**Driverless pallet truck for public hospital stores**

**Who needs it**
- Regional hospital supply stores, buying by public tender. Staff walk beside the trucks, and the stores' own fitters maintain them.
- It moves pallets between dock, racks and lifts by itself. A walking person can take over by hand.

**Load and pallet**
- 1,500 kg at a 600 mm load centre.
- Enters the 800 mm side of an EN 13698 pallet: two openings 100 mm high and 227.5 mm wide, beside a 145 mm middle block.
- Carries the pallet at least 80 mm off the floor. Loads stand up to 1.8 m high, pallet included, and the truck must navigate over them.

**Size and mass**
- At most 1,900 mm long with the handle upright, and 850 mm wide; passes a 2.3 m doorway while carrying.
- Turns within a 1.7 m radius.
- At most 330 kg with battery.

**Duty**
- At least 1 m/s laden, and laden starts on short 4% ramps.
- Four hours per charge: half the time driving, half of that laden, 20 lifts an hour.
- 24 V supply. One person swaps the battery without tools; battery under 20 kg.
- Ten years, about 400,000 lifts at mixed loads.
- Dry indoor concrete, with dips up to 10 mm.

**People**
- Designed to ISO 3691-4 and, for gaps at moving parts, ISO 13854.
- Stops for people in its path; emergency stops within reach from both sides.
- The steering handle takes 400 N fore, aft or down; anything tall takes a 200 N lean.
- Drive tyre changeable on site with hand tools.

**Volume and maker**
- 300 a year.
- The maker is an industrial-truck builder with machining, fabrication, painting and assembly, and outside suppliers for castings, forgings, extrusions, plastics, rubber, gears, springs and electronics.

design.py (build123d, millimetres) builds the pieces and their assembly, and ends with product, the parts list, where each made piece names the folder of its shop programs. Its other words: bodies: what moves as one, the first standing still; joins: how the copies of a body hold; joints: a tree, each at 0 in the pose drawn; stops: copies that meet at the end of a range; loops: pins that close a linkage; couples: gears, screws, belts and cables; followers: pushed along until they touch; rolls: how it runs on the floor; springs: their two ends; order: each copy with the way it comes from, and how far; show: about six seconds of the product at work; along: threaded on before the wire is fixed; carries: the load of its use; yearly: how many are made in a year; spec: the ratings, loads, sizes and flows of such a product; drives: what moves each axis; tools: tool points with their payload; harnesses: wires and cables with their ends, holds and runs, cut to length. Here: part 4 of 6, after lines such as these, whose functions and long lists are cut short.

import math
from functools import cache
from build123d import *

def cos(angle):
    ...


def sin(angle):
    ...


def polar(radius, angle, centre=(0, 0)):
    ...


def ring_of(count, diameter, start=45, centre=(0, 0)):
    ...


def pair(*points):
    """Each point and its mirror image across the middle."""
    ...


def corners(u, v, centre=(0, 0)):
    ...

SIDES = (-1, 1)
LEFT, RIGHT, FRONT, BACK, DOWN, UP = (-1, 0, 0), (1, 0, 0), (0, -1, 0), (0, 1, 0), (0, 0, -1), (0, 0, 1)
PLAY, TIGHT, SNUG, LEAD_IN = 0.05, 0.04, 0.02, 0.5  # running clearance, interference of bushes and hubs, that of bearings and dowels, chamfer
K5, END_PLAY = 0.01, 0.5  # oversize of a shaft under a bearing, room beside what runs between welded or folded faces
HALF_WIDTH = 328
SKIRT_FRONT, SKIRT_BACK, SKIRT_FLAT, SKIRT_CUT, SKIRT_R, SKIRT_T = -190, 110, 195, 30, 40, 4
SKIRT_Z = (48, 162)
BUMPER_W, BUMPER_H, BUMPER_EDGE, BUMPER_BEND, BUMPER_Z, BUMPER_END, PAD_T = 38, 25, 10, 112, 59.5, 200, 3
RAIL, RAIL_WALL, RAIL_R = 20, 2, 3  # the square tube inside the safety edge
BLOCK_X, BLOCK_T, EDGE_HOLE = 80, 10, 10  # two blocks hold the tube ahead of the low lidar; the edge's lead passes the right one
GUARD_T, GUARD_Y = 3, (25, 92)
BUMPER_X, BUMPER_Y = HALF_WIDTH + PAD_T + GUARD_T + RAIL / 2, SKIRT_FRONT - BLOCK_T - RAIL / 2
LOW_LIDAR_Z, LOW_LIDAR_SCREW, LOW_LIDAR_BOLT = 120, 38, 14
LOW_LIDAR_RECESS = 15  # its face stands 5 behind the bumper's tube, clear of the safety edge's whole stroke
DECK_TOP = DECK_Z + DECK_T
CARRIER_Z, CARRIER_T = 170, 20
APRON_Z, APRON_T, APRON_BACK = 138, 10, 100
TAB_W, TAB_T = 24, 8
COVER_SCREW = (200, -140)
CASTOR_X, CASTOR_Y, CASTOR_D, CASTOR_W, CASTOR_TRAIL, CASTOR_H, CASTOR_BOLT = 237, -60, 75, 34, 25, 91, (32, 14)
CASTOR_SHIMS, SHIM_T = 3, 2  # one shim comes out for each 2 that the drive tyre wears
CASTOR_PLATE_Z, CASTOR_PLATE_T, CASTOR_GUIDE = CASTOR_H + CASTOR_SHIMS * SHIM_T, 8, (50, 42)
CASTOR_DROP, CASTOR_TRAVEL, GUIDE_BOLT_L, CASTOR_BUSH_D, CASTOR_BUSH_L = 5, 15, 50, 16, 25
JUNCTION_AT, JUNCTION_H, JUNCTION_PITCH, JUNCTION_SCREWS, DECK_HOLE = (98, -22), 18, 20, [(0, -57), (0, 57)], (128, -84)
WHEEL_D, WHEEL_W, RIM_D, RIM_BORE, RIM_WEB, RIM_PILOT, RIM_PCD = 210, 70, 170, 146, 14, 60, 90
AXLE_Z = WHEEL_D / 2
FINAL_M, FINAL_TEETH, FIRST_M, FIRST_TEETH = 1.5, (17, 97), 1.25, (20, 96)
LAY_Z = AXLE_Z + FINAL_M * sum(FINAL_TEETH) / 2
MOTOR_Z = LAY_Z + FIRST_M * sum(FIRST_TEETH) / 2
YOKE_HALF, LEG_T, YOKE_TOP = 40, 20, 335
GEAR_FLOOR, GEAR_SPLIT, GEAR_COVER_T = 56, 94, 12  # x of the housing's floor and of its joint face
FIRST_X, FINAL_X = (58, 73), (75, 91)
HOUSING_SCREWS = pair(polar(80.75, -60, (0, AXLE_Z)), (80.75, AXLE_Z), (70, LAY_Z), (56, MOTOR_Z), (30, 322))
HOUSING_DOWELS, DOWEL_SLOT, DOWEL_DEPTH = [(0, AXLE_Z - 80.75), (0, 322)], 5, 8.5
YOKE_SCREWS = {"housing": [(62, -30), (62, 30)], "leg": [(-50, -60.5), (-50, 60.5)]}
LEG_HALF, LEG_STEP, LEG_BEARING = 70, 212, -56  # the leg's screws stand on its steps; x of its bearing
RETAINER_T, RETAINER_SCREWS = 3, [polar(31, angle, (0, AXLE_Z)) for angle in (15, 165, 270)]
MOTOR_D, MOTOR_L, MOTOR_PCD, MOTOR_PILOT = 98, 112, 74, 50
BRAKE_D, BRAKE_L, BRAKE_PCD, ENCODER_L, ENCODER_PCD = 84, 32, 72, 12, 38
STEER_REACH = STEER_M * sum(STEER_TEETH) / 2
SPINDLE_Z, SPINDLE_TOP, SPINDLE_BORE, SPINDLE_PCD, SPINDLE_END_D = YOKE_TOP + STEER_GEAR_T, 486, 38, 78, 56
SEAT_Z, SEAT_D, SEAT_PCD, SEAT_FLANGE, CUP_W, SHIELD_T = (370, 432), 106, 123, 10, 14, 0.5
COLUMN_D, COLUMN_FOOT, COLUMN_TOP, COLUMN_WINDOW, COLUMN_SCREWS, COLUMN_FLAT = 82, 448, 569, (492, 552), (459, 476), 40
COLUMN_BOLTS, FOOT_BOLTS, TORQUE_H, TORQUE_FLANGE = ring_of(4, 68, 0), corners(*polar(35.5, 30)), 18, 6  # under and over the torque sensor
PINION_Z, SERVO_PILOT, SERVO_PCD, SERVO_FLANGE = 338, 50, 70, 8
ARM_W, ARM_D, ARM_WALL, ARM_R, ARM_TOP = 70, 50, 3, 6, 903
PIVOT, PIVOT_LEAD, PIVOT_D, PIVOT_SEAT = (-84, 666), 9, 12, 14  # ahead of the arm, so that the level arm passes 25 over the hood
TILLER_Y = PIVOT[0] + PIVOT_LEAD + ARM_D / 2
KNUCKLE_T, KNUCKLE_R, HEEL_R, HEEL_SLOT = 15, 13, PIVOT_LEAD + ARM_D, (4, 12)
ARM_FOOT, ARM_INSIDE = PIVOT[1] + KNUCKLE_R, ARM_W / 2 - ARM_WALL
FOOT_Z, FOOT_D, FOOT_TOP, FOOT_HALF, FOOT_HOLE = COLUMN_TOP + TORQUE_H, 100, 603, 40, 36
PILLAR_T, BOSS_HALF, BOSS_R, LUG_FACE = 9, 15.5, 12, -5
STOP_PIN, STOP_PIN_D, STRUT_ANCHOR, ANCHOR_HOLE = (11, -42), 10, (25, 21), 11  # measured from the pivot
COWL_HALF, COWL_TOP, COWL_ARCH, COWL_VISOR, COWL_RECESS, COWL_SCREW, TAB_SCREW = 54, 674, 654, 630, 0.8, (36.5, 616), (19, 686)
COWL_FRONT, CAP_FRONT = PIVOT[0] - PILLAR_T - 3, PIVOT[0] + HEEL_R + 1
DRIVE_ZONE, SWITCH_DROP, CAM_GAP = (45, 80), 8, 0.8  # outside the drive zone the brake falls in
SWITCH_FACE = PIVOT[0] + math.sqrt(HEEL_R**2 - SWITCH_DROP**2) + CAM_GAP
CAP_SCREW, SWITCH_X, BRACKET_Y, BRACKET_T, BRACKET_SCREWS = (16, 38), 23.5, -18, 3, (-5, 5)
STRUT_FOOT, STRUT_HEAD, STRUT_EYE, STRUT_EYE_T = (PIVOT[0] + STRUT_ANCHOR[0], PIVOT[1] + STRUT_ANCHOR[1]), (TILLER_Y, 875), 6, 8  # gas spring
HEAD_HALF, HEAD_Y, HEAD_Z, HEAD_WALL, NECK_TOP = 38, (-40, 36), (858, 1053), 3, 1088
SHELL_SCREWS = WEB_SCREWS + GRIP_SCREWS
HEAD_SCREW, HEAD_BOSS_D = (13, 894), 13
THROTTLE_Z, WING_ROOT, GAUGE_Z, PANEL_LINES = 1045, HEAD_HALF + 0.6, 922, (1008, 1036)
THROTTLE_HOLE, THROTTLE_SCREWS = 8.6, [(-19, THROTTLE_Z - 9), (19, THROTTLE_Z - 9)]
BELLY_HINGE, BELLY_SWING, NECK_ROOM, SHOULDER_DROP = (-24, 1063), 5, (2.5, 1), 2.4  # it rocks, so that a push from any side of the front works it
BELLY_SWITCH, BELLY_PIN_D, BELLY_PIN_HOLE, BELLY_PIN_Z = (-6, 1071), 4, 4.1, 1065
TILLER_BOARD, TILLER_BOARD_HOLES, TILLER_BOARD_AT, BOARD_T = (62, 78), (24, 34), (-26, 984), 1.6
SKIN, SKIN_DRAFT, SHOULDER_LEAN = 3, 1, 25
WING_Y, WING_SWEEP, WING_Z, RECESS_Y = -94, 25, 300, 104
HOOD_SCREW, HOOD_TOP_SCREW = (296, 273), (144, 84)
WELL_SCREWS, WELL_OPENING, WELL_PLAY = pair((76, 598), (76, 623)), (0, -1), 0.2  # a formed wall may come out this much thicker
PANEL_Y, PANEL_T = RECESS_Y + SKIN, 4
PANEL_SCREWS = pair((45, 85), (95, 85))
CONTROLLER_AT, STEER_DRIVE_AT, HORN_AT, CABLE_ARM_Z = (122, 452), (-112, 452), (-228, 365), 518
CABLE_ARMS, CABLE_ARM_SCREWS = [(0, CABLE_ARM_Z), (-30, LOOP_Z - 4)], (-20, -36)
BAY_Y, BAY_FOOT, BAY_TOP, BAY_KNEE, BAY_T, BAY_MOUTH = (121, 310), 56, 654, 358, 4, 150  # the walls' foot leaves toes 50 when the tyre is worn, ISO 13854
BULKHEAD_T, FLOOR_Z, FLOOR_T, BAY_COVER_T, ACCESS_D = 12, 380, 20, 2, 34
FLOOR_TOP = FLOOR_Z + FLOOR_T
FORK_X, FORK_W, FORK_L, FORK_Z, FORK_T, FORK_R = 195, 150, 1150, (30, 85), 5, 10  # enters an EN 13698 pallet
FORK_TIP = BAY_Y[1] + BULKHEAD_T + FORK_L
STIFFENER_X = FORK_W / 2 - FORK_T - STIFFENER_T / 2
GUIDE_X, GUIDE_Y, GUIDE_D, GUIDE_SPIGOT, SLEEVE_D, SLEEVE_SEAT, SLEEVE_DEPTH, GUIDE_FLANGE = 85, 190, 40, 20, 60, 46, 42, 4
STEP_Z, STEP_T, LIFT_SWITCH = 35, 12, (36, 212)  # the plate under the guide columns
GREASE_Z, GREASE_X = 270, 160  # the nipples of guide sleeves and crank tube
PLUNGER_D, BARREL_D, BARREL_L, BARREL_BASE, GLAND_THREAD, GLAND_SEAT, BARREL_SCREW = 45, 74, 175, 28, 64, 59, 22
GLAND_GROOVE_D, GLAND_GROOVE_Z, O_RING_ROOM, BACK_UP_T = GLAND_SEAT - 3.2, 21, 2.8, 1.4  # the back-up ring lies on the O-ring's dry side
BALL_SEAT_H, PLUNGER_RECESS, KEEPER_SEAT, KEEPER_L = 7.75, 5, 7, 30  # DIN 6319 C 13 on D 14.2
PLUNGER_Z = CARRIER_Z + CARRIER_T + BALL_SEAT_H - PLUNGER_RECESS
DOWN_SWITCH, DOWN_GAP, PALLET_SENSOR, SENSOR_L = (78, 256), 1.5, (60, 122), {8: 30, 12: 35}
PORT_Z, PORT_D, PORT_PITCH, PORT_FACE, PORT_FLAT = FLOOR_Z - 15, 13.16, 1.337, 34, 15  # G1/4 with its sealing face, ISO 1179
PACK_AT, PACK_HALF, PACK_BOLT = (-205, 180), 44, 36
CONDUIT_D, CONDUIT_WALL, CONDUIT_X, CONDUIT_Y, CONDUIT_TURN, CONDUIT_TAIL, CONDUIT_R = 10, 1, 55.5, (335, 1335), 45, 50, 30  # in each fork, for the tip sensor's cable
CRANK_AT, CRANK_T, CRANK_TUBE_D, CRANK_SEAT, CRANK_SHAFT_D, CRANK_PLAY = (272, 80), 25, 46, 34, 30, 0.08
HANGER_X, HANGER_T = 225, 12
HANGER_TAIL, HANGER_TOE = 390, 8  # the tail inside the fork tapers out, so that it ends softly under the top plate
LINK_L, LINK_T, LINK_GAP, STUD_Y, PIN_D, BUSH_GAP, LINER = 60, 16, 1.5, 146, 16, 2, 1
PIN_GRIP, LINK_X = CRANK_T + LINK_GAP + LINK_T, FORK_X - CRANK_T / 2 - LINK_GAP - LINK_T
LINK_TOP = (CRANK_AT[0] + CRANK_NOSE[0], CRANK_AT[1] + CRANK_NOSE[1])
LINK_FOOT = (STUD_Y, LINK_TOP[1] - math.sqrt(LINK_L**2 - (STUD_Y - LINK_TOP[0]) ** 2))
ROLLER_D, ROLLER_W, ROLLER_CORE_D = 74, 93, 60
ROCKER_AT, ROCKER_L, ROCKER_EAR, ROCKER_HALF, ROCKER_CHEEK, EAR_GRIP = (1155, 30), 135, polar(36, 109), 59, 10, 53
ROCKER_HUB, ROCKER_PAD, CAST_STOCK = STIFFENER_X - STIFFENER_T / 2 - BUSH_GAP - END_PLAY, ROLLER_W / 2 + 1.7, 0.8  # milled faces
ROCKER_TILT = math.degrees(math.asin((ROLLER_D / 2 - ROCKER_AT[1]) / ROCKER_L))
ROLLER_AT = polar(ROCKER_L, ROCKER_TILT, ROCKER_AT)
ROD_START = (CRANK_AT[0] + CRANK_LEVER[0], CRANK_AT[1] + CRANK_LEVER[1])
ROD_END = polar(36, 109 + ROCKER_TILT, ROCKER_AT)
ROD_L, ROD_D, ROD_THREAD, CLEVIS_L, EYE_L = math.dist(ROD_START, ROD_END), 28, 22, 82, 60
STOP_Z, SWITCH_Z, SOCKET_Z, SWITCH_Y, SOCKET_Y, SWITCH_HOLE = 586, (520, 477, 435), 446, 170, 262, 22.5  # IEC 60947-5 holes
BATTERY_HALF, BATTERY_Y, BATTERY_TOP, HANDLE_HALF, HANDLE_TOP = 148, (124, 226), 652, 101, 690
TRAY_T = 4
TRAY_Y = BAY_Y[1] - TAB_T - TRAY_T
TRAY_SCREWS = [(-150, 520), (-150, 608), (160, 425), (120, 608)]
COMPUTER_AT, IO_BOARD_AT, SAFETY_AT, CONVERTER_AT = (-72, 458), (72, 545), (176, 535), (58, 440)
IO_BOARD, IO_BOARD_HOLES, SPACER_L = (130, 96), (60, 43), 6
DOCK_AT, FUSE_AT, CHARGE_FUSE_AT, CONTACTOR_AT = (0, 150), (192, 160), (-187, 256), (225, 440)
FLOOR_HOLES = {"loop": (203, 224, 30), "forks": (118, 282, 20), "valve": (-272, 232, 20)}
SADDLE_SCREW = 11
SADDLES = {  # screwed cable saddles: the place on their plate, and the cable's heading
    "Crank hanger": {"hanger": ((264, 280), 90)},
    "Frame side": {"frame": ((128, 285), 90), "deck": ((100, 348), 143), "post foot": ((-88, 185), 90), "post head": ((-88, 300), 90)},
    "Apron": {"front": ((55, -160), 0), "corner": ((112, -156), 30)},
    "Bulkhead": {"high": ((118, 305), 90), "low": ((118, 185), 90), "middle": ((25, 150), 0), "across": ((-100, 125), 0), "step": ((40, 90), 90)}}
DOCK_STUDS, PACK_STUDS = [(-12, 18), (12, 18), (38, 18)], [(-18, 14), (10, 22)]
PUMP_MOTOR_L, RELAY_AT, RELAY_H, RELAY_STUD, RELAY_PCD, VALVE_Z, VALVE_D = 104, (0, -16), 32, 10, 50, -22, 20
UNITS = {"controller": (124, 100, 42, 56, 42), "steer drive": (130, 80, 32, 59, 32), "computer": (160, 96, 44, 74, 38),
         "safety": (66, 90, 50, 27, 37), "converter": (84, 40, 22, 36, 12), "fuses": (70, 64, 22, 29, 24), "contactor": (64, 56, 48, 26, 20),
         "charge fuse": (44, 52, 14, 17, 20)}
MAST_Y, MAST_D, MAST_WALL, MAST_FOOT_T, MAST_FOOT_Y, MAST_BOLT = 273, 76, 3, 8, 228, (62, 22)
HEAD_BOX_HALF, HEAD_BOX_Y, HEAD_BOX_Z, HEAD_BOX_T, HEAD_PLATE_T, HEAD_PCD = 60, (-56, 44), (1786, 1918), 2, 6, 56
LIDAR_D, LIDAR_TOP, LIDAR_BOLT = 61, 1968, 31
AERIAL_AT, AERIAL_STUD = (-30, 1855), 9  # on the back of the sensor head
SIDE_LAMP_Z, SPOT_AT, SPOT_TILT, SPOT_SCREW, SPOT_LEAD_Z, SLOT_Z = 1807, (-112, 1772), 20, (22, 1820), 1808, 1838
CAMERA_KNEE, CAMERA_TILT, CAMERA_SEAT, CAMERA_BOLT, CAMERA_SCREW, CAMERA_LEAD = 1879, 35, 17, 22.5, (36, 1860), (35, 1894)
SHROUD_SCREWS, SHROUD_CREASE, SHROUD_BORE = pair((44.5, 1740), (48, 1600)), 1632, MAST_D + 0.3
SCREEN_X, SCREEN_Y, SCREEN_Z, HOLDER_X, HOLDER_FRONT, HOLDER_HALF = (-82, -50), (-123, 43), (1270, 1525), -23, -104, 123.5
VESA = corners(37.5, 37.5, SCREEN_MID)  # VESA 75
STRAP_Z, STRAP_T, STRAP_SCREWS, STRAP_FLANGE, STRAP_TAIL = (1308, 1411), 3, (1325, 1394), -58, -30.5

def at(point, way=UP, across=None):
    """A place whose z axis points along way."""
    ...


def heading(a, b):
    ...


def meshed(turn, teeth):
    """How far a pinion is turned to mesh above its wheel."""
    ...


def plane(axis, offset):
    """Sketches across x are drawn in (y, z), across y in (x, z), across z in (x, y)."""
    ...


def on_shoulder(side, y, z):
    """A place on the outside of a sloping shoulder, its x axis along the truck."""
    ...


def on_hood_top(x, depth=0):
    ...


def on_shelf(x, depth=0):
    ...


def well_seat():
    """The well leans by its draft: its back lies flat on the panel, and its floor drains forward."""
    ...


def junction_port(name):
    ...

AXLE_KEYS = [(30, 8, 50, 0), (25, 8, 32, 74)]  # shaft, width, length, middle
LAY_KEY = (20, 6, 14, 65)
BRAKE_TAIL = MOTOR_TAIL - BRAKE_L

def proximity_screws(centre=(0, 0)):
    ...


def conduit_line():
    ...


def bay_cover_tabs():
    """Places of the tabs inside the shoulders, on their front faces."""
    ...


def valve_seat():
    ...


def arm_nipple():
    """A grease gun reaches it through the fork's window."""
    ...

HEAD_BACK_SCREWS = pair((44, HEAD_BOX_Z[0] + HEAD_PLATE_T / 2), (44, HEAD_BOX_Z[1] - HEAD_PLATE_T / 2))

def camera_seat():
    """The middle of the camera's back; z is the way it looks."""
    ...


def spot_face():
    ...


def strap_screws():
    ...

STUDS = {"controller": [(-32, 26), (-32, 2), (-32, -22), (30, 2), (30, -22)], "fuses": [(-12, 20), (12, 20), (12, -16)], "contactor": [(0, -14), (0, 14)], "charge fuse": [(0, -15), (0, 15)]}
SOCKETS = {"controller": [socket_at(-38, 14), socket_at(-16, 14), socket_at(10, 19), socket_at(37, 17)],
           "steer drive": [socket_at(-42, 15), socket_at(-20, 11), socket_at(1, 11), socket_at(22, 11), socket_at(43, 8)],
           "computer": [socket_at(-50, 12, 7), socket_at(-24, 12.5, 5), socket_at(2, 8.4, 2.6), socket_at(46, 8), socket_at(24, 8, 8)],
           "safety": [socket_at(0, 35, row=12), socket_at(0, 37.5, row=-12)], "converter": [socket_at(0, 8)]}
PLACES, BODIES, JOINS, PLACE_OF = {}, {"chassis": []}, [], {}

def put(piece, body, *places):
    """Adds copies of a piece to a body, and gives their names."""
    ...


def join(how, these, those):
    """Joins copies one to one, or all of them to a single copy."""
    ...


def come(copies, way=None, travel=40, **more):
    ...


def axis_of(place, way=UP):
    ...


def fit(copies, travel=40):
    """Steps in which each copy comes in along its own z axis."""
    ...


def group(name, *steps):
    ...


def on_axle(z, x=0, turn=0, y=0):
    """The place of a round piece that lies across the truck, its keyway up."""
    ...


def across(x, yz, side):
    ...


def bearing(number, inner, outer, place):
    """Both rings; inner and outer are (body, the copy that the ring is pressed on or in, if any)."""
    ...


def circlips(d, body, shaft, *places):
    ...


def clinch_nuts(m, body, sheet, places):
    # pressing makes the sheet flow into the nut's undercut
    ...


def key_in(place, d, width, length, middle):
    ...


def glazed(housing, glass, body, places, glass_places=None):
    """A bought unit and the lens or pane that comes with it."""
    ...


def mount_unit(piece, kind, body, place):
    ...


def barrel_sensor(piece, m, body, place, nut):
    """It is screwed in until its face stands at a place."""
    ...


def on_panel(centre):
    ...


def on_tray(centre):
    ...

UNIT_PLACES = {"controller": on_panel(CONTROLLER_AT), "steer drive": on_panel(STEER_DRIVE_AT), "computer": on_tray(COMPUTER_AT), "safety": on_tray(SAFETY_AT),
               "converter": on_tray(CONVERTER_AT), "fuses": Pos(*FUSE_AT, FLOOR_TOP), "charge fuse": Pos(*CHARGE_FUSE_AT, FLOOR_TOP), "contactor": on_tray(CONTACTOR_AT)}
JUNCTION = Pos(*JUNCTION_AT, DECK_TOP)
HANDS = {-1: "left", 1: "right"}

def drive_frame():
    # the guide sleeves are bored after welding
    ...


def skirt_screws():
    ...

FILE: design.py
def drive_unit():
    # the gears are packed with grease, and the cover is set on liquid sealant
    lay_turn = meshed(0, FINAL_TEETH)
    wheel, lay, motor, rotor_at = on_axle(AXLE_Z), on_axle(LAY_Z, turn=lay_turn), on_axle(MOTOR_Z), on_axle(MOTOR_Z, turn=meshed(lay_turn, FIRST_TEETH))
    housing, leg = put("Gear housing", "steer"), put("Yoke leg", "steer")
    cover = put("Gear cover", "steer", Pos(GEAR_SPLIT, 0, 0))
    axle, layshaft = put("Axle", "wheel", wheel), put("Layshaft", "layshaft", lay)
    hub, rim = join("press", put("Wheel hub", "wheel", wheel), axle), put("Wheel rim", "wheel", wheel)
    rotor = put("Traction rotor", "rotor", rotor_at)
    spindle = put("Spindle", "steer")
    return [
        group("tyred rim", come(rim), come(join("overmould", put("Tyre", "wheel", wheel), rim), LEFT, 80)),
        group("wheel", come(axle), come(put("Key 8x50", "wheel", key_in(wheel, *AXLE_KEYS[0])), UP), come(hub, LEFT, 110),
              *fit(circlips(30, "wheel", axle, across(WHEEL_W / 2 + 0.1, (0, AXLE_Z), -1)))),
        group("layshaft", come(layshaft), come(put("Key 6x14", "layshaft", key_in(lay, *LAY_KEY)), axis_of(lay, RIGHT)), come(join("press", put("First gear", "layshaft", lay), layshaft), LEFT),
              come(bearing("6002", ("layshaft", layshaft), ("steer", []), on_axle(LAY_Z, 47)), LEFT)),
        group("motor", come(put("Traction stator", "steer", motor) + rotor), come(join("press", put("Motor pinion", "rotor", rotor_at), rotor), RIGHT),
              come(put("Brake disc", "rotor", rotor_at), LEFT), come(put("Brake", "steer", motor), LEFT),
              *fit(put("Cap screw M4x40", "steer", *[motor * at((x, y, BRAKE_TAIL), DOWN) for x, y in ring_of(3, BRAKE_PCD, 60)]), 45),
              *fit(join("glue", put("Encoder magnet", "rotor", motor * at((0, 0, BRAKE_TAIL), DOWN)), rotor)), come(put("Motor encoder", "steer", motor * Pos(0, 0, BRAKE_TAIL)), LEFT),
              *fit(put("Cap screw M3x16", "steer", *[motor * at((x, y, BRAKE_TAIL - ENCODER_L), DOWN) for x, y in ring_of(2, ENCODER_PCD, 90)]))),
        group("crown", come(put("Steering gear", "steer", Pos(0, 0, YOKE_TOP))), come(spindle, UP),
              *fit(put("Sunk screw M10x30", "steer", *[at((x, y, YOKE_TOP), DOWN) for x, y in ring_of(4, SPINDLE_PCD)])),
              come(put("Bearing shield", "steer", Pos(0, 0, SEAT_Z[0] - SHIELD_T)), UP, 120), come(join("press", put("Bearing 32912 inner", "steer", Pos(0, 0, SEAT_Z[0])), spindle), UP, 120)),
        group("drive unit", come(housing), come(join("press", put("Axle seal", "steer", on_axle(AXLE_Z, YOKE_HALF)), housing), LEFT), come(["@motor"], LEFT),
              *fit(put("Sunk screw M6x25", "steer", *[motor * Pos(x, y, GEAR_FLOOR) for x, y in ring_of(4, MOTOR_PCD)])), come(["@wheel"], LEFT, 160),
              come(bearing("6005", ("wheel", axle), ("steer", housing), on_axle(AXLE_Z, 44)), RIGHT, 60), come(put("Bearing retainer", "steer", Pos(GEAR_FLOOR, 0, 0)), RIGHT, 60),
              *fit(put("Cap screw M5x12", "steer", *[at((GEAR_FLOOR + RETAINER_T, y, z), RIGHT) for y, z in RETAINER_SCREWS])),
              come(bearing("6005", ("wheel", axle), ("steer", []), on_axle(AXLE_Z, LEG_BEARING)), LEFT),
              come(["@layshaft"], RIGHT, 50),
              come(put("Key 8x32", "wheel", key_in(wheel, *AXLE_KEYS[1])), path=[[0, 0, 5], [40, 0, 0]]), come(join("press", put("Final gear", "wheel", wheel), axle), RIGHT, 50),
              *fit(circlips(25, "wheel", axle, across(-LEG_BEARING, (0, AXLE_Z), -1), across(FINAL_X[1], (0, AXLE_Z), 1)), 10),
              come(bearing("6002", ("layshaft", layshaft), ("steer", []), on_axle(LAY_Z, GEAR_SPLIT)), RIGHT),
              come(join("press", put("Sealing cap", "steer", on_axle(LAY_Z, YOKE_HALF)), housing), LEFT, 20),
              *fit(join("press", put("Dowel 4x16", "steer", *[at((GEAR_SPLIT - 8, y, z), RIGHT) for y, z in HOUSING_DOWELS]), housing)), come(cover, RIGHT),
              *fit(put("Sunk screw M4x20", "steer", *[at((GEAR_SPLIT + GEAR_COVER_T, y, z), RIGHT) for y, z in HOUSING_SCREWS])), come(["@crown"], UP),
              *fit(put("Sunk screw M10x35", "steer", *[Pos(x, y, SPINDLE_Z) for x, y in YOKE_SCREWS["housing"]])),
              come(["@tyred rim"], LEFT, 100), *fit(put("Cap screw M8x25", "wheel", *[wheel * at((x, y, -RIM_WEB), DOWN) for x, y in ring_of(6, RIM_PCD, 30)])),
              come(leg, LEFT, 80), *fit(put("Cap screw M10x140", "steer", *[at((x, y, LEG_STEP), DOWN) for x, y in YOKE_SCREWS["leg"]]), 145))]


def steering():
    # the taper roller bearings stand back to back, packed with grease
    seat, ends = put("Bearing seat", "chassis"), [Pos(0, 0, SEAT_Z[0]), at((0, 0, SEAT_Z[1]), DOWN)]
    cups = join("press", put("Bearing 32912 outer", "chassis", *ends), seat)
    steps = [group("bearing seat", come(seat), come(cups[:1], DOWN), come(cups[1:], UP)),
             come(["@bearing seat"], UP), *fit(put("Cap screw M8x25", "chassis", *[Pos(x, y, DECK_TOP + SEAT_FLANGE) for x, y in ring_of(6, SEAT_PCD, 15)])),
             come(["@drive unit"], DOWN, 460), come(put("Bearing 32912 inner", "steer", ends[1]), UP, 80), come(put("Bearing shield", "steer", Pos(0, 0, SEAT_Z[1])), UP, 60),
             come(put("Spindle nut", "steer", Pos(0, 0, SEAT_Z[1] + SHIELD_T)), UP, 60), come(put("Steering column", "steer"), UP, 50),
             *fit(put("Cap screw M8x20", "steer", *[at((0, -COLUMN_FLAT, z), FRONT) for z in COLUMN_SCREWS]), 25)]
    for piece, body, (x, y) in (("Steering servo", "servo pinion", (0, -STEER_REACH)), ("Angle encoder", "encoder pinion", (-STEER_REACH, 0))):
        pad, pinion = Pos(x, y, DECK_TOP), Pos(x, y, PINION_Z) * Rot(0, 0, 90)
        steps += [group(piece, come(put(piece, "chassis", pad) + put(f"{piece} shaft", body, pad * Rot(0, 0, 90))), come(put("Steering pinion", body, pinion), DOWN),
                        *fit(put("Set screw M5x6", body, pinion * at((0, 13, 24), BACK)))),
                  come([f"@{piece}"], UP), *fit(put("Cap screw M5x20", "chassis", *[pad * Pos(u, v, SERVO_FLANGE) for u, v in ring_of(4, SERVO_PCD)]))]
    return steps


def castors():
    steps = []
    for side, hand in HANDS.items():
        floor = Pos(side * CASTOR_X, CASTOR_Y, 0)
        castor = [*put("Castor top", f"{hand} castor", floor), *put("Castor fork", f"{hand} swivel", floor), *put("Castor wheel", f"{hand} castor wheel", floor * on_axle(CASTOR_D / 2, y=-CASTOR_TRAIL))]
        plate = put("Castor plate", f"{hand} castor", floor * Pos(0, 0, CASTOR_PLATE_Z))
        bushes = join("press", put("Castor bush", f"{hand} castor", *[floor * at((x, y, CASTOR_PLATE_Z), DOWN) for x, y in corners(*CASTOR_GUIDE)]), plate)
        shims = [come(put("Castor shim", f"{hand} castor", floor * Pos(0, 0, CASTOR_PLATE_Z - SHIM_T * (k + 1))), DOWN) for k in range(CASTOR_SHIMS)]
        steps += [group(f"{hand} castor", come(plate), *fit(bushes), *shims, come(castor, DOWN),
                        *fit(put("Button screw M6x16", f"{hand} castor", *[floor * at((x, y, CASTOR_H - 3), DOWN) for x, y in corners(*CASTOR_BOLT)]), 17),
                        *fit(put("Castor spring", f"{hand} castor", *[floor * Pos(x, y, CASTOR_PLATE_Z + CASTOR_PLATE_T) for x, y in corners(*CASTOR_GUIDE)]))),
                  *fit(put("Bump stop", "chassis", floor * at((0, 0, APRON_Z), DOWN))), come([f"@{hand} castor"], DOWN),
                  *fit(put("Guide bolt", "chassis", *[floor * at((x, y, APRON_Z - GUIDE_BOLT_L), DOWN) for x, y in corners(*CASTOR_GUIDE)]), 55)]
    return steps


def conduit_mouths(conduit):
    start, _, end = conduit_line()
    return PLACE_OF[conduit] * at((*start, 0), FRONT), PLACE_OF[conduit] * at((*end, 0), (*polar(1, 90 - CONDUIT_TURN), 0))


def fork_weldment():
    # the hangers are welded on a mandrel; the seats of columns and arm shafts are bored after welding
    bulkhead = put("Bulkhead", "forks", Pos(0, BAY_Y[1], 0))
    steps = [come(bulkhead)]
    for side in SIDES:
        fork = join("weld", put("Fork", "forks", Pos(side * FORK_X, 0, 0)), bulkhead)
        cheeks = put("Left tip cheek", "forks", Pos(side * FORK_X, 0, 0)) + put("Right tip cheek", "forks", Pos(side * FORK_X, 0, 0))
        hanger = join("weld", put("Crank hanger", "forks", Pos(side * (HANGER_X + HANGER_T / 2), 0, 0)), fork)
        stiffeners = put("Fork stiffener", "forks", *[Pos(side * FORK_X + s * STIFFENER_X, 0, 0) for s in SIDES])
        conduit = put("Fork conduit", "forks", Pos(side * (FORK_X - CONDUIT_X), 0, FORK_Z[1] - FORK_T - CONDUIT_D / 2) * Rot(0, 90 - 90 * side, 0))
        steps += [come(fork, BACK), come(join("weld", conduit + cheeks + stiffeners, fork), DOWN, 60), come(join("weld", hanger, bulkhead), FRONT, HANGER_TAIL + 10)]
    floor = join("weld", put("Bay floor", "forks", Pos(0, 0, FLOOR_Z)), bulkhead)
    step = join("weld", put("Column step", "forks", Pos(0, 0, STEP_Z)), bulkhead)
    bridge = join("weld", put("Mast bridge", "forks", Pos(0, 0, BAY_TOP - MAST_FOOT_T)), bulkhead)
    tray_tabs = join("weld", put("Weld tab", "forks", *[on_tray(p) * Pos(0, 0, -TRAY_T) for p in TRAY_SCREWS]), bulkhead)
    shoulders = put("Left shoulder", "forks") + put("Right shoulder", "forks")
    for plate in (bulkhead, floor, bridge):
        join("weld", shoulders, plate)
    join("weld", ["Crank hanger-1", "Crank hanger-2"], floor)
    tabs = join("weld", put("Weld tab", "forks", *bay_cover_tabs()), shoulders * 2)
    bushes = [name for conduit in ("Fork conduit-1", "Fork conduit-2") for name in join("press", put("Conduit bush", "forks", *conduit_mouths(conduit)), [conduit])]
    return [*steps, come(floor + step + bridge, FRONT), come(tray_tabs, FRONT), come(shoulders[:1], LEFT), come(shoulders[1:], RIGHT), come(tabs, FRONT), *fit(bushes, 12)]


def hydraulics():
    mouth, pack = Pos(0, GUIDE_Y, FLOOR_Z - BARREL_L), Pos(*PACK_AT, FLOOR_Z)
    gland, relay = put("Gland", "forks", mouth), pack * Pos(*RELAY_AT, PUMP_MOTOR_L)
    return [
        group("gland", come(gland), come(put("Rod seal", "forks", mouth * Pos(0, 0, 5.2)), UP), come(put("Wiper", "forks", mouth * Pos(0, 0, -7.9)), DOWN),
              come(put("Back-up ring", "forks", mouth * Pos(0, 0, GLAND_GROOVE_Z)), UP), come(put("O-ring", "forks", mouth * Pos(0, 0, GLAND_GROOVE_Z + BACK_UP_T + O_RING_ROOM / 2)), UP)),
        group("cylinder", come(put("Barrel", "forks", mouth)), come(["@gland"], DOWN), come(put("Plunger", "chassis", Pos(0, GUIDE_Y, PLUNGER_Z)), DOWN, 170),
              *[come(put(piece, "chassis", Pos(0, GUIDE_Y, CARRIER_Z + CARRIER_T)), DOWN) for piece in ("Ball washer", "Cone seat")],  # grease holds them until the frames are joined
              *fit(put("Elbow", "forks", at((0, GUIDE_Y + PORT_FACE, PORT_Z), BACK, LEFT)))),
        group("power pack", come(put("Power pack", "forks", pack)), *fit(put("Elbow", "forks", at((PACK_AT[0], PACK_AT[1] + PACK_HALF, PORT_Z), BACK, RIGHT))),
              *fit(put("Lowering valve", "forks", pack * valve_seat())), *fit(put("Start relay", "forks", relay)),
              *fit(put("Cap screw M4x8", "forks", *[relay * Pos(x, y, 3) for x, y in ring_of(2, RELAY_PCD, 0)])))]


def linkage():
    """The groups that are built on the bench, and the steps that hang them into the fork frame."""
    # the seats of the crank's bushes are reamed in line after welding
    tube = put("Crank tube", "crank", across(0, CRANK_AT, 1))
    cranks = join("weld", put("Bell crank", "crank", *[Pos(side * FORK_X, *CRANK_AT) for side in SIDES]), tube)
    groups = [group("crank", come(tube), come(cranks[:1], LEFT), come(cranks[1:], RIGHT),
                    *fit(join("press", put("Crank bush", "crank", *[across(HANGER_X - BUSH_GAP - END_PLAY, CRANK_AT, side) for side in SIDES]), tube), 45),
                    *fit(join("press", put("Plain bush", "crank", *[across(FORK_X + CRANK_T / 2, ROD_START, side) for side in SIDES]), cranks)),
                    *fit(put("Grease nipple", "crank", at((GREASE_X, CRANK_AT[0], CRANK_AT[1] - CRANK_TUBE_D / 2), DOWN))))]
    steps = [come(["@crank"], path=[[0, 0, 60], [0, -200, 0]]), come(put("Crank shaft", "forks", across(0, CRANK_AT, 1)), RIGHT, 580),
             *fit(circlips(30, "forks", ["Crank shaft-1"], *[across(HANGER_X + HANGER_T + 0.3, CRANK_AT, side) for side in SIDES]), 10),
             *fit(join("snap", put("Hole plug", "forks", *[across(HALF_WIDTH, CRANK_AT, side) for side in SIDES]), ["Left shoulder-1", "Right shoulder-1"]))]
    for side, hand in HANDS.items():
        middle, arm_body, rod_body, roller_body = Pos(side * FORK_X, 0, 0), f"{hand} arm", f"{hand} rod", f"{hand} roller"
        rod_at, arm_at, roller_at = middle * Pos(0, *ROD_START) * Rot(heading(ROD_START, ROD_END), 0, 0), middle * Pos(0, *ROCKER_AT) * Rot(ROCKER_TILT, 0, 0), middle * across(0, ROLLER_AT, 1)
        arm, axle, core = put("Roller arm", arm_body, arm_at), put("Roller axle", arm_body, arm_at * on_axle(0, y=ROCKER_L)), put("Roller core", roller_body, roller_at)
        rod = put("Push rod", rod_body, rod_at * at((0, 0, 0), BACK))
        shaft = put("Arm shaft", "forks", middle * across(0, ROCKER_AT, 1))
        rod_pin, crank_pin = put("Rod pin", arm_body, middle * across(EAR_GRIP / 2, ROD_END, 1)), put("Crank pin", rod_body, middle * across(PIN_GRIP / 2, ROD_START, -side))
        eye = join("weld", put("Rod eye", rod_body, rod_at * Pos(0, ROD_L, 0)), rod)
        groups += [
            group(roller_body, come(core), come(join("overmould", put("Roller tread", roller_body, roller_at), core), RIGHT, 100),
                  *fit(put("Roller spacer", arm_body, middle * across(14 - ROLLER_W / 2, ROLLER_AT, 1)), 100),
                  *[come(bearing("6204", (arm_body, []), (roller_body, core), middle * across(ROLLER_W / 2 - 14, ROLLER_AT, s)), (s, 0, 0)) for s in SIDES]),
            group(rod_body, come(rod), come(eye, BACK), *fit(join("press", put("Plain bush", rod_body, middle * across(CRANK_T / 2, ROD_END, 1)), eye)),
                  come(put("Lock nut", rod_body, rod_at * at((0, CLEVIS_L, 0), BACK, RIGHT)), axis_of(rod_at, FRONT)), come(put("Clevis", rod_body, rod_at), axis_of(rod_at, FRONT))),
            group(arm_body, come(arm), *fit(join("press", put("Arm bush", arm_body, *[middle * across(ROCKER_HUB, ROCKER_AT, s) for s in SIDES]), arm)),
                  *fit(put("Grease nipple", arm_body, arm_at * arm_nipple())), come([f"@{roller_body}"], BACK, 70),
                  come(put("Roller shim", arm_body, *[middle * across(ROLLER_W / 2, ROLLER_AT, s) for s in SIDES]), BACK, 60), come(axle, RIGHT, 130),
                  *fit(join("press", put("Spring pin", arm_body, arm_at * Pos(ROCKER_HALF - ROCKER_CHEEK / 2, ROCKER_L, -16)), arm)), come([f"@{rod_body}"], UP),
                  *fit(rod_pin, 60), *fit(circlips(16, arm_body, rod_pin, middle * across(EAR_GRIP / 2 + 0.2, ROD_END, -1)), 10))]
        steps += [come([f"@{arm_body}"], DOWN, 80), come(shaft, (side, 0, 0), 170),
                  *fit(join("press", put("Shaft pin", "forks", middle * at((STIFFENER_X, ROCKER_AT[0], ROCKER_AT[1] + 16), DOWN)), shaft)),
                  *fit(crank_pin, 52), come(circlips(16, rod_body, crank_pin, middle * across(PIN_GRIP / 2 + 0.2, ROD_START, side)), path=[[side * 6, 0, 0], [0, 0, -40]])]
    return groups, steps


def fork_frame():
    groups, hanging = linkage()
    tips = [Pos(side * FORK_X, FORK_TIP - 20, FORK_Z[1]) for side in SIDES]
    limit = Pos(*LIFT_SWITCH, STEP_Z + STEP_T)
    pack_screws = put("Cap screw M6x30", "forks", *[Pos(x, y, FLOOR_TOP) for x, y in corners(PACK_BOLT, PACK_BOLT, PACK_AT)])
    steps = [*hydraulics(), *groups,
             group("fork frame", *fork_weldment(), *mount_unit("Charge fuse", "charge fuse", "forks", UNIT_PLACES["charge fuse"]),
                   come(["@power pack"], path=[[0, 0, -152], [0, -140, 0]]), come(pack_screws[:2], path=[[0, 0, 33], [-12, 0, 0], [0, -130, 0]]), come(pack_screws[2:], path=[[0, 0, 140], [0, -130, 0]]),
                   *hanging, come(["@cylinder"], FRONT, 140), *fit(put("Sunk screw M8x30", "forks", *[Pos(x, y, FLOOR_TOP) for x, y in pair((BARREL_SCREW, GUIDE_Y))])),
                   come(put("Tip sensor", "forks", *[tip * Pos(0, 0, -FORK_T) for tip in tips]), DOWN), *fit(put("Sunk screw M4x10", "forks", *[tip * Pos(side * 10, 0) for tip in tips for side in SIDES])),
                   *fit(put("Proximity switch", "forks", limit), 20), *fit(put("Sunk screw M3x12", "forks", *[limit * Pos(x, y, 6) for x, y in proximity_screws()]), 20),
                   *barrel_sensor("Pallet sensor", 12, "forks", at((PALLET_SENSOR[0], BAY_Y[1] + BULKHEAD_T - 1, PALLET_SENSOR[1]), BACK), BULKHEAD_T - 1), *bay_fittings())]
    pins = []
    for number, (side, hand) in enumerate(HANDS.items(), 1):
        pin = put("Crank pin", "crank", across(FORK_X + CRANK_T / 2, LINK_TOP, side))
        link = put("Link", f"{hand} link", at((side * LINK_X, *LINK_FOOT), (side, 0, 0), (0, *polar(1, heading(LINK_FOOT, LINK_TOP)))))
        bushes = join("press", put("Flanged bush", f"{hand} link", *[across(LINK_X + LINK_T, eye, side) for eye in (LINK_FOOT, LINK_TOP)]), link)
        steps += [group(f"{hand} link", come(link), *fit(bushes)), come([f"@{hand} link"], (side, 0, 0)), *fit(circlips(16, "chassis", [f"Link stud-{number}"], across(LINK_X + LINK_T + LINK_GAP, LINK_FOOT, side)), 10)]
        pins += [*fit(pin, 52), come(circlips(16, "crank", pin, across(0.2 - LINK_X, LINK_TOP, -side)), path=[[-side * 8, 0, 0], [0, -40, -15], [0, 0, -130]])]
    return [*steps, come(["@fork frame"], BACK, 160), come(put("Guide column", "forks", *[Pos(x, y, STEP_Z + STEP_T) for x, y in pair((GUIDE_X, GUIDE_Y))]), UP, 620),
            *fit(put("Column washer", "forks", *[at((x, y, STEP_Z), DOWN) for x, y in pair((GUIDE_X, GUIDE_Y))])),
            *fit(put("Button screw M10x30", "forks", *[at((x, y, STEP_Z - 4), DOWN) for x, y in pair((GUIDE_X, GUIDE_Y))])),
            *fit(circlips(GUIDE_D, "forks", ["Guide column-1", "Guide column-2"], *[Pos(x, y, FLOOR_TOP + 0.3) for x, y in pair((GUIDE_X, GUIDE_Y))])),
            *fit(put("Plunger keeper", "chassis", at((0, GUIDE_Y, PLUNGER_Z + KEEPER_SEAT - KEEPER_L), DOWN)), 200), *pins]

def bay_fittings():
    board_at, socket = on_tray(IO_BOARD_AT), on_shoulder(-1, SOCKET_Y, SOCKET_Z)
    stops, switches = [on_shoulder(side, SWITCH_Y, STOP_Z) for side in SIDES], [on_shoulder(1, SWITCH_Y, z) for z in SWITCH_Z]
    return [
        come(put("Floor grommet", "forks", Pos(*FLOOR_HOLES["loop"][:2], FLOOR_Z)) + put("Small grommet", "forks", *[Pos(*FLOOR_HOLES[hole][:2], FLOOR_Z) for hole in ("forks", "valve")]),
             path=[[0, 0, 26], [0, -200, 0]]),
        group("control tray", come(put("Control tray", "forks", Pos(0, TRAY_Y, 0))), *mount_unit("Computer", "computer", "forks", UNIT_PLACES["computer"]),
              *mount_unit("Safety controller", "safety", "forks", UNIT_PLACES["safety"]), *mount_unit("Converter", "converter", "forks", UNIT_PLACES["converter"]),
              *mount_unit("Contactor", "contactor", "forks", UNIT_PLACES["contactor"]),
              *fit(put("Board spacer", "forks", *[board_at * Pos(p) for p in corners(*IO_BOARD_HOLES)])), *fit(put("IO board", "forks", board_at * Pos(0, 0, SPACER_L))),
              *fit(put("Cap screw M3x12", "forks", *[board_at * Pos(*p, SPACER_L + BOARD_T) for p in corners(*IO_BOARD_HOLES)]))),
        come(["@control tray"], path=[[0, -155, 0], [-10, 0, 0], [0, -100, 0]]), *fit(put("Button screw M6x10", "forks", *[on_tray(p) for p in TRAY_SCREWS]), 200),
        *mount_unit("Fuse block", "fuses", "forks", UNIT_PLACES["fuses"]),
        *barrel_sensor("Down switch", 12, "forks", at((*DOWN_SWITCH, DECK_TOP + DOWN_GAP), DOWN), FLOOR_TOP - DECK_TOP - DOWN_GAP),
        come(put("Battery dock", "forks", Pos(0, 0, FLOOR_TOP)), path=[[0, -20, 0], [0, 0, 300]]), *fit(put("Cap screw M4x8", "forks", *[Pos(x, y, FLOOR_TOP + 3) for x, y in ring_of(2, 110, 0, DOCK_AT)])),
        *fit(put("Stop switch", "forks", *stops) + put("Stop mushroom", "forks", *stops)), *fit(put("Key switch", "forks", switches[0]) + put("Mode switch", "forks", switches[1]) + put("Push switch", "forks", switches[2])),
        *fit(put("Panel nut", "forks", *[place * at((0, 0, -BAY_T), DOWN) for place in stops + switches]), 31),
        *fit(put("Charge socket", "forks", socket)), *fit(put("Cap screw M4x10", "forks", *[socket * Pos(0, side * 30, 5) for side in SIDES]))]


def panel_fittings():
    horn, arms = on_panel(HORN_AT), [Pos(x, PANEL_Y, z) for x, z in CABLE_ARMS]
    nuts = [*[at((x, PANEL_Y + PANEL_T, z), BACK) for x, z in pair(HOOD_SCREW)], *[on_hood_top(side * HOOD_TOP_SCREW[0], SKIN + PANEL_T) * Rot(180, 0, 0) for side in SIDES]]
    return [
        group("panel", come(put("Panel", "chassis")), *fit(clinch_nuts(6, "chassis", ["Panel-1"], nuts)),
              come(put("Cable arm", "chassis", *arms), FRONT), *fit(put("Cap screw M4x8", "chassis", *[arm * at((0, -2, z), FRONT) for arm in arms for z in CABLE_ARM_SCREWS]), 12)),
        come(["@panel"], UP, 400), *fit(put("Button screw M6x16", "chassis", *[Pos(x, y, DECK_TOP + PANEL_T) for x, y in PANEL_SCREWS])),
        *mount_unit("Traction controller", "controller", "chassis", UNIT_PLACES["controller"]), *mount_unit("Steering drive", "steer drive", "chassis", UNIT_PLACES["steer drive"]),
        *fit(put("Horn", "chassis", horn)), *fit(put("Cap screw M4x8", "chassis", *[horn * Pos(x, y, 3) for x, y in ring_of(2, 62, 0)]))]


def skirt_and_bumper():
    skirt = put("Skirt", "chassis")
    bumper = put("Bumper", "chassis", Pos(0, 0, BUMPER_Z))
    guards = join("weld", put("Side guard", "chassis", *[Pos(side * (HALF_WIDTH + PAD_T + GUARD_T / 2), 0, 0) for side in SIDES]), bumper)
    pads = join("weld", put("Bumper block", "chassis", *[at((side * BLOCK_X, SKIRT_FRONT, BUMPER_Z), FRONT, RIGHT) for side in SIDES]), bumper)
    for y, z, along in ((GUARD_Y[0] + 30, BUMPER_Z, BACK), (SKIRT_BACK - 9, SKIRT_Z[1] - 32, UP)):
        pads += join("weld", put("Bumper pad", "chassis", *[at((side * HALF_WIDTH, y, z), (side, 0, 0), along) for side in SIDES]), guards)
    join("weld", pads, skirt)
    plate = at((0, SKIRT_FRONT + SKIRT_T + LOW_LIDAR_RECESS, LOW_LIDAR_Z), FRONT, RIGHT)
    return [
        group("skirt", come(skirt), *fit(pads), come(guards, DOWN, 120), come(bumper, DOWN), come(join("glue", put("Safety edge", "chassis", Pos(0, 0, BUMPER_Z)), bumper), FRONT, 430),
              come(join("press", put("Bumper plug", "chassis", *[Pos(side * BUMPER_X, BUMPER_END, BUMPER_Z) for side in SIDES]), bumper), BACK),
              *fit(put("Edge grommet", "chassis", at((BLOCK_X, SKIRT_FRONT - BLOCK_T - RAIL_WALL, BUMPER_Z), BACK))),
              come(put("Lidar spacer", "chassis", *[plate * Pos(side * LOW_LIDAR_SCREW, 0) for side in SIDES]), BACK),
              come(put("Low lidar plate", "chassis", plate), BACK), *fit(put("Black screw M4x25", "chassis", *[plate * Pos(side * LOW_LIDAR_SCREW, 0, SKIRT_T + LOW_LIDAR_RECESS) for side in SIDES])),
              *fit(put("Low lidar", "chassis", plate)), *fit(put("Cap screw M3x8", "chassis", *[plate * at((side * LOW_LIDAR_BOLT, 0, -SKIRT_T), DOWN) for side in SIDES]))),
        come(["@skirt"], FRONT, 320), *fit(put("Black screw M6x12", "chassis", *skirt_screws()))]


TILLER_AT = Pos(0, TILLER_Y, 0)
TILLER_BOARD_PLACE = TILLER_AT * at((0, *TILLER_BOARD_AT), BACK, LEFT)


def tiller():
    foot, arm = put("Tiller foot", "steer"), put("Tiller arm", "tiller", TILLER_AT)
    lean = Rot(heading(STRUT_FOOT, STRUT_HEAD) - 90, 0, 0)
    knuckles = [put(f"{hand.title()} knuckle", "tiller", Pos(side * (ARM_INSIDE - KNUCKLE_T / 2), *PIVOT))[0] for side, hand in HANDS.items()]
    cam = join("weld", put("Pivot cam", "tiller", Pos(0, *PIVOT)), arm)
    join("weld", join("weld", knuckles, arm), cam)
    faces = [at((side * SWITCH_X, SWITCH_FACE, PIVOT[1] - SWITCH_DROP), FRONT, RIGHT) for side in SIDES]
    strut = put("Strut rod", "strut rod", Pos(0, *STRUT_FOOT) * lean) + put("Strut tube", "strut tube", Pos(0, *STRUT_HEAD) * lean)
    throttle = TILLER_AT * Pos(0, 0, THROTTLE_Z)
    front, rear = put("Front shell", "tiller", TILLER_AT), put("Rear shell", "tiller", TILLER_AT)
    gauge, belly_switch = glazed("Gauge", "Gauge window", "tiller", [TILLER_AT * Pos(0, HEAD_Y[0], GAUGE_Z)]), TILLER_AT * Pos(BELLY_SWITCH[0], 0, BELLY_SWITCH[1])

    def arm_nuts(way):
        places = [TILLER_AT * at((x, way * (ARM_D / 2 - ARM_WALL), z), (0, -way, 0)) for x, z in pair(HEAD_SCREW)]
        return come(clinch_nuts(5, "tiller", arm, places), path=[[0, -3 * way, 0], [0, 0, 20]])

    def from_behind(spots, y):
        return [TILLER_AT * at((x, y, z), BACK) for x, z in spots]

    return [
        come(put("Tiller well", "chassis", well_seat()), UP, 100), *fit(put("Black screw M4x8", "chassis", *[at((x, PANEL_Y - SKIN - WELL_PLAY, z), FRONT) for x, z in WELL_SCREWS]), 15),
        *fit(put("Torque sensor", "steer", Pos(0, 0, COLUMN_TOP))), *fit(put("Cap screw M6x16", "steer", *[Pos(x, y, COLUMN_TOP + TORQUE_FLANGE) for x, y in COLUMN_BOLTS])),
        # the knuckles are reamed in line after welding
        group("tiller arm", come(arm), come(knuckles, DOWN, 50), come(cam, BACK, 70), *[arm_nuts(way) for way in SIDES],
              *[come(join("press", put("Pivot bush", "tiller", across(KNUCKLE_T - ARM_INSIDE, PIVOT, -side)), [plate]), path=[[-side * KNUCKLE_T, 0, 0], [0, -40, 0]]) for side, plate in zip(SIDES, knuckles)],
              come(join("press", put("Dowel 10x26", "tiller", Pos(0, *PIVOT) * across(-ARM_INSIDE, STOP_PIN, 1)), knuckles[:1]), LEFT), come(strut, UP, 240),
              come(put("Strut spacer", "tiller", *[across(STRUT_EYE_T / 2 + 0.2, STRUT_HEAD, side) for side in SIDES]), UP),
              *fit(join("press", put("Hardened dowel", "tiller", across(-ARM_W / 2, STRUT_HEAD, 1)), arm), 75)),
        group("tiller", come(foot), come(["@tiller arm"], path=[[0, 0, 17.5], [0, 70, 0], [0, 0, 100]]), *fit(put("Tiller pin", "steer", across(0, PIVOT, 1)), 75),
              *fit(put("Set screw M5x6", "steer", Pos(BOSS_HALF / 2, PIVOT[0], PIVOT[1] + (PIVOT_D - PLAY) / 2 + 6))), *fit(put("Strut screw", "steer", across(-LUG_FACE, STRUT_FOOT, 1)), 60)),
        come(["@tiller"], UP, 70), *fit(put("Sunk screw M6x25", "steer", *[Pos(x, y, FOOT_TOP) for x, y in FOOT_BOLTS])),
        *fit(put("Switch bracket", "steer", *[Pos(side * SWITCH_X, 0) for side in SIDES])),
        *fit(put("Button screw M4x10", "steer", *[Pos(side * SWITCH_X, y, FOOT_TOP + BRACKET_T) for side in SIDES for y in BRACKET_SCREWS])),
        come(put("Tiller switch", "steer", *faces), BACK), *fit(put("Sensor nut M8", "steer", *[at((face.position.X, BRACKET_Y + BRACKET_T, face.position.Z), BACK, RIGHT) for face in faces]), 25),
        come(put("Cowl", "steer"), FRONT, 60), *fit(put("Black screw M4x8", "steer", *[at((x, COWL_FRONT + COWL_RECESS, z), FRONT) for x, z in pair(COWL_SCREW)])),
        come(put("Cowl tab", "tiller", TILLER_AT * Pos(0, -ARM_D / 2)), FRONT), *fit(put("Button screw M5x8", "tiller", *[TILLER_AT * at((x, -ARM_D / 2 - SKIN, z), FRONT) for x, z in pair(TAB_SCREW)])),
        group("front shell", come(front), *fit(put("Tiller board", "tiller", TILLER_BOARD_PLACE)),
              *fit(put("Tapping screw 2.9x9.5", "tiller", *[TILLER_BOARD_PLACE * Pos(x, y, BOARD_T) for x, y in corners(*TILLER_BOARD_HOLES)])),
              come(put("Throttle sensor", "tiller", throttle) + put("Throttle shaft", "throttle", throttle), BACK), *fit(put("Tapping screw 2.9x9.5", "tiller", *from_behind(THROTTLE_SCREWS, -11))),
              come(put("Belly switch", "tiller", belly_switch) + put("Switch plunger", "belly switch", belly_switch), BACK),
              *fit(put("Tapping screw 2.2x13", "tiller", *from_behind(ring_of(2, 9.5, 0, BELLY_SWITCH), 3.2))),
              come(join("glue", gauge[:1], front) + gauge[1:], FRONT)),
        group("belly button", come(put("Belly button", "belly", TILLER_AT)), come(put("Belly spring", "belly", TILLER_AT * Pos(0, 0, NECK_TOP)), DOWN)),
        come(["@front shell"], FRONT), *fit(put("Sunk screw M5x20", "tiller", *[TILLER_AT * at((x, HEAD_Y[0], z), FRONT) for x, z in pair(HEAD_SCREW)])),
        group("rear shell", come(rear), come(join("glue", put("Keypad", "tiller", TILLER_AT * Pos(0, HEAD_Y[1], GAUGE_Z + 14)), rear), BACK)),
        come(["@rear shell"], BACK), *fit(put("Sunk screw M5x16", "tiller", *from_behind(pair(HEAD_SCREW), HEAD_Y[1]))), *fit(put("Tapping screw 3.5x13", "tiller", *from_behind(SHELL_SCREWS, 4))),
        come(["@belly button"], UP), *fit(join("glue", put("Belly pin", "belly", *[TILLER_AT * across(0, spot, 1) for spot in ((0, BELLY_PIN_Z), BELLY_HINGE)]), ["Belly button-1"]), 72),
        come(join("glue", put("Centre panel", "tiller", TILLER_AT * Pos(0, HEAD_Y[0], 0)), front), FRONT),
        come(put("Throttle wing", "throttle", throttle * Rot(0, 0, 180)), path=[[-12, 0, 0], [0, -40, 0]]), come(put("Throttle wing", "throttle", throttle), path=[[12, 0, 0], [0, -40, 0]]),
        *fit(put("Button screw M3x8", "throttle", *[throttle * at((side * 53, 0, 0), (side, 0, 0)) for side in SIDES]), 10)]


MAST_AT = Pos(0, MAST_Y, 0)


def mast():
    tube, housing = put("Mast tube", "forks", MAST_AT), put("Sensor housing", "forks", MAST_AT)
    floor_at, roof_at = MAST_AT * Pos(0, 0, HEAD_BOX_Z[0]), MAST_AT * Pos(0, 0, HEAD_BOX_Z[1] - HEAD_PLATE_T)
    camera, lamps = MAST_AT * camera_seat(), [MAST_AT * across(HEAD_BOX_HALF, (0, SIDE_LAMP_Z), side) for side in SIDES]
    holder = put("Screen holder", "forks", MAST_AT)

    def on_front(spot, proud):
        return [MAST_AT * at((x, HEAD_BOX_Y[0] - proud, z), FRONT) for x, z in pair(spot)]

    return [
        group("sensor housing", come(housing), come(join("weld", put("Head floor", "forks", floor_at) + put("Head roof", "forks", roof_at), housing), BACK, 120),
              come(join("weld", put("Weld tab", "forks", floor_at * at((0, -18.5, HEAD_PLATE_T + TAB_W / 2), BACK, RIGHT)), ["Head floor-1"]), BACK, 60),
              *fit(clinch_nuts(4, "forks", housing, [place * Rot(180, 0, 0) for spot in (CAMERA_SCREW, SPOT_SCREW) for place in on_front(spot, -HEAD_BOX_T)]))),
        group("camera", come(put("Camera bracket", "forks", MAST_AT)), *fit(glazed("Camera", "Camera glass", "forks", [camera])),
              *fit(put("Button screw M3x6", "forks", *[camera * at((side * CAMERA_BOLT, 0, -2), DOWN) for side in SIDES]))),
        group("screen", come(holder), *fit(join("press", put("Insert", "forks", *[MAST_AT * place for place in strap_screws()]), holder)),
              come(glazed("Screen", "Screen glass", "forks", [MAST_AT]), LEFT), *fit(put("Cap screw M4x10", "forks", *[MAST_AT * at((SCREEN_X[1] + SKIN, y, z), RIGHT) for y, z in VESA]))),
        group("mast", come(tube), come(join("weld", put("Mast foot", "forks", MAST_AT * Pos(0, 0, BAY_TOP)), tube), DOWN), come(join("weld", put("Mast cap", "forks", floor_at), tube), UP),
              come(put("Front shroud", "forks", MAST_AT), FRONT, 60), come(put("Rear shroud", "forks", MAST_AT), BACK, 60),
              *fit(put("Tapping screw 2.9x9.5", "forks", *[MAST_AT * at((x, 3, z), BACK) for x, z in SHROUD_SCREWS]), 60),
              come(["@sensor housing"], UP), *fit(put("Cap screw M5x12", "forks", *[floor_at * Pos(x, y, HEAD_PLATE_T) for x, y in ring_of(4, HEAD_PCD)])),
              come(glazed("Top lidar", "Lidar window", "forks", [roof_at]), path=[[0, 0, -58], [0, 100, 0]]),
              *fit(put("Sunk screw M3x12", "forks", *[roof_at * Pos(x, y, HEAD_PLATE_T) for x, y in corners(LIDAR_BOLT, LIDAR_BOLT)])),
              *fit(glazed("Side lamp", "Side lens", "forks", lamps)), *fit(put("Panel nut", "forks", *[lamp * at((0, 0, -HEAD_BOX_T), DOWN, BACK) for lamp in lamps]), 16),
              come(glazed("Spot lamp", "Spot lens", "forks", [MAST_AT], [MAST_AT * spot_face()]), FRONT), *fit(put("Black screw M4x8", "forks", *on_front(SPOT_SCREW, 3))),
              come(["@camera"], FRONT), *fit(put("Black screw M4x6", "forks", *on_front(CAMERA_SCREW, 2))),
              come(["@screen"], LEFT), come(put("Screen strap", "forks", MAST_AT), RIGHT, 100),
              *fit(put("Black screw M5x10", "forks", *[MAST_AT * place * Pos(0, 0, STRAP_T) for place in strap_screws()]))),
        come(["@mast"], UP), *fit(put("Sunk screw M10x20", "forks", *[MAST_AT * Pos(x, y, BAY_TOP) for x, y in corners(*MAST_BOLT, (0, -4))]))]


def cover_screws(*places):
    return [*fit(put("Washer M6", "chassis", *places)), *fit(put("Button screw M6x12", "chassis", *[place * Pos(0, 0, 1.6) for place in places]))]


def covers():
    lid = MAST_AT * Pos(0, HEAD_BOX_Y[1], 0)
    aerial = lid * at((AERIAL_AT[0], HEAD_BOX_T, AERIAL_AT[1]), BACK)
    return [
        group("head back", come(put("Head back", "forks", lid)), *fit(put("Aerial", "forks", aerial)), *fit(put("Sensor nut M12", "forks", aerial * at((0, 0, -HEAD_BOX_T), DOWN)))),
        come(["@head back"], BACK),
        *fit(put("Button screw M3x8", "forks", *[MAST_AT * at((x, HEAD_BOX_Y[1] + HEAD_BOX_T, z), BACK) for x, z in HEAD_BACK_SCREWS])),
        come(put("Foot cap", "steer"), UP, 90), *fit(put("Cap screw M4x10", "steer", *[Pos(x, y, FOOT_TOP + SKIN) for x, y in pair(CAP_SCREW)]), 70),
        come(put("Bay cover", "forks", Pos(0, BAY_Y[0], 0)), UP, 450), *fit(put("Button screw M6x10", "forks", *[tab * Pos(0, 0, BAY_COVER_T) for tab in bay_cover_tabs()]), 15),
        come(put("Lower cover", "chassis"), path=[[0, 0, 30], [0, -320, 0]]), *cover_screws(*[on_shelf(x) for x, _ in pair(COVER_SCREW)]),
        come(put("Hood", "chassis"), FRONT, 320),
        *cover_screws(*[at((x, RECESS_Y, z), FRONT) for x, z in pair(HOOD_SCREW)], *[on_hood_top(side * HOOD_TOP_SCREW[0]) for side in SIDES]),
        come(join("rests", put("Battery", "forks"), ["Bay floor-1"]), UP, 270)]


ORDER = [*drive_frame(), *drive_unit(), *steering(), *castors(), *fork_frame(), *panel_fittings(), *skirt_and_bumper(), *tiller(), *mast(), *covers()]


# ================================================================ wiring
# Rails:
#   B+      battery 24 V 60 Ah -> 100 A fuse -> contactor -> DRIVE+: traction controller (35 A, 100 A peak) and pump motor (45 A)
#   CHARGE+ charging socket -> 40 A fuse -> battery
#   KEY24V  7.5 A fuse -> key switch -> IO board, fused there: DC24V 4 A (converter), BUS24V 1 A (drive logic, tiller),
#           SAFETY24V 3 A (safety controller and what it feeds), +24V 1 A (the rest)
#   +12V    converter, 5 A -> computer, which feeds lidar (Ethernet), camera and screen (USB);  +5V  on each board, 1 A
# Loads and inputs, with driver and harness:
#   traction motor, brake, motor encoder: traction controller, "Motor" and "Brake";  tiller board (CAN): traction controller, "Tiller"
#   steering servo and its encoder, angle encoder: steering drive, "Steering";  torque sensor: steering drive, "Tiller"
#   steering drive (10 A output) and horn: traction controller, "Panel";  aerial: computer, "Mast"
#   pump motor: its start relay, "Pump";  start relay and lowering valve: IO board, "Valve";  tip and pallet sensors, up and down switches: IO board, "Forks"
#   lamps: IO board, "Mast";  battery (CAN) and the socket's pilot contact: IO board, "Charge signals";  throttle, belly switch (NO), keypad, display: tiller board
#   both stop switches, in series on two channels, reset switch, keyed mode switch, the contactor's mirror contact: safety controller, "Control"
#   tip sensors and pilot contact are passed on to the safety controller by the IO board
#   Through the junction box and "Lift loop", the safety controller feeds and reads by itself: "Low lidar", "Safety edge", the motor encoder's
#   second channel ("Brake"), the angle encoder's second channel ("Angle"), both tiller switches and the belly switch's NC contact ("Tiller").
#   It selects the lidar's field by mode, speed and angle, and stops on overspeed. The field is never muted: manual mode keeps a short one for the operator's feet.
#   In manual mode both tiller switches must agree that the tiller is in the drive zone, and an open belly contact allows travel toward the forks only.
#   A stop has two paths: STO 1 and 2 take the torque from both drives, and the contactor, which is watched, takes their power.
#   SAFE BRAKE feeds the brake and SAFE the start relay and lowering valve, so the brake falls in and the valve stays shut.
HARNESSES = []


def follow_with(steps, copy, step):
    """Adds a step to the order, after the one that puts a copy and after the welding of its group."""
    welded = {name for name, _, how in JOINS if how == "weld"}
    for other in steps:
        if copy in other.get("put", ()):
            return steps.insert(1 + max(k for k, later in enumerate(steps) if (welded | {copy}) & set(later.get("put", ()))), step)
        follow_with(other.get("steps", []), copy, step)


def body_of(copy):
    return next(body for body, names in BODIES.items() if copy in names)


def tie(host, point, normal, along, bundle=5, path=None):
    """A cable tie on a mount that is stuck to a copy."""
    mount = join("glue", put("Tie mount", body_of(host), at(point, normal, Vector(along).cross(Vector(normal))) * Rot(0, 0, 90)), [host])
    follow_with(ORDER, host, come(mount, path=path) if path else come(mount, normal, 60))
    return {"tie": mount[0], **branch(Vector(point) + Vector(normal) * (4.7 + bundle / 2), along)}


def screwed_saddle(host, place, bundle):
    """A cable tie on a saddle that is screwed to a copy; the cable runs along the place's x axis."""
    mount = put("Tie saddle", body_of(host), place)
    for copies in (put("Button screw M4x10", body_of(host), place * Pos(-SADDLE_SCREW, 0, 2)), mount):
        follow_with(ORDER, host, come(copies, axis_of(place), 60))
    return {"tie": mount[0], **branch((place * Pos(0, 0, 4.7 + bundle / 2)).position, axis_of(place, RIGHT))}


def saddle(host, name, level, normal, bundle=16):
    """One of a plate's saddles, on the face that lies at a level along its normal."""
    (spot, way), face = SADDLES[host.split("-")[0]][name], plane("xyz"[[abs(n) for n in normal].index(1)], level)
    return screwed_saddle(host, at(face.from_local_coords(spot), normal, face.x_dir * cos(way) + face.y_dir * sin(way)), bundle)


def beside(holds, offset):
    """The same ties, for a cable that lies to one side in them."""
    return {name: hold | {"at": list(Vector(hold["at"]) + (0, offset, 0))} for name, hold in holds.items()}


def branch(point, along):
    return {"at": list(point), "along": list(along)}


def lead(copy, point, out, by="lead", **more):
    return {"on": copy, "by": by, "at": list(point), "out": list(out), **more}


def tail(copy, depth, by="screw", **more):
    """The terminals at the inner end of a panel switch or lamp."""
    place = PLACE_OF[copy]
    return lead(copy, (place * Pos(0, 0, -depth)).position, axis_of(place, DOWN), by, row=axis_of(place, RIGHT), **more)


def plug(copy, kind, number, by, **more):
    x, _, _, row = SOCKETS[kind][number]
    place = UNIT_PLACES[kind] * Pos(x, UNITS[kind][1] / 2 + 2, UNITS[kind][2] / 2 + row)
    return lead(copy, place.position, UP, by, row=RIGHT, **more)


def lug(copy, place, out):
    # the post's nut and spring washer come with its unit
    return lead(copy, place.position, out, "ring M6", row=axis_of(place))


def stud(kind, number, raised=0):
    return UNIT_PLACES[kind] * Pos(*STUDS[kind][number], UNITS[kind][2] + 3 + raised)


def dock_lug(number, out, raised=0):
    x, z = DOCK_STUDS[number]
    return lug("Battery dock-1", at((x, BATTERY_Y[1] + 5 + raised, FLOOR_TOP + z), BACK), out)


def port(name, pins, **more):
    return lead("Junction box-1", (JUNCTION * Pos(*junction_port(name), JUNCTION_H + 2)).position, UP, f"M8 {pins}", keyed=f"{name} label", **more)


def io(ref, **more):
    return {"board": "IO board-1", "ref": ref, **more}


def wires(size, first, second, *cores):
    """Wires between two ends; a core is (net, pin, pin, colour, amps)."""
    return [[net, f"{first}.{a}", f"{second}.{b}", f"{size} {colour}", amps] for net, a, b, colour, amps in cores]
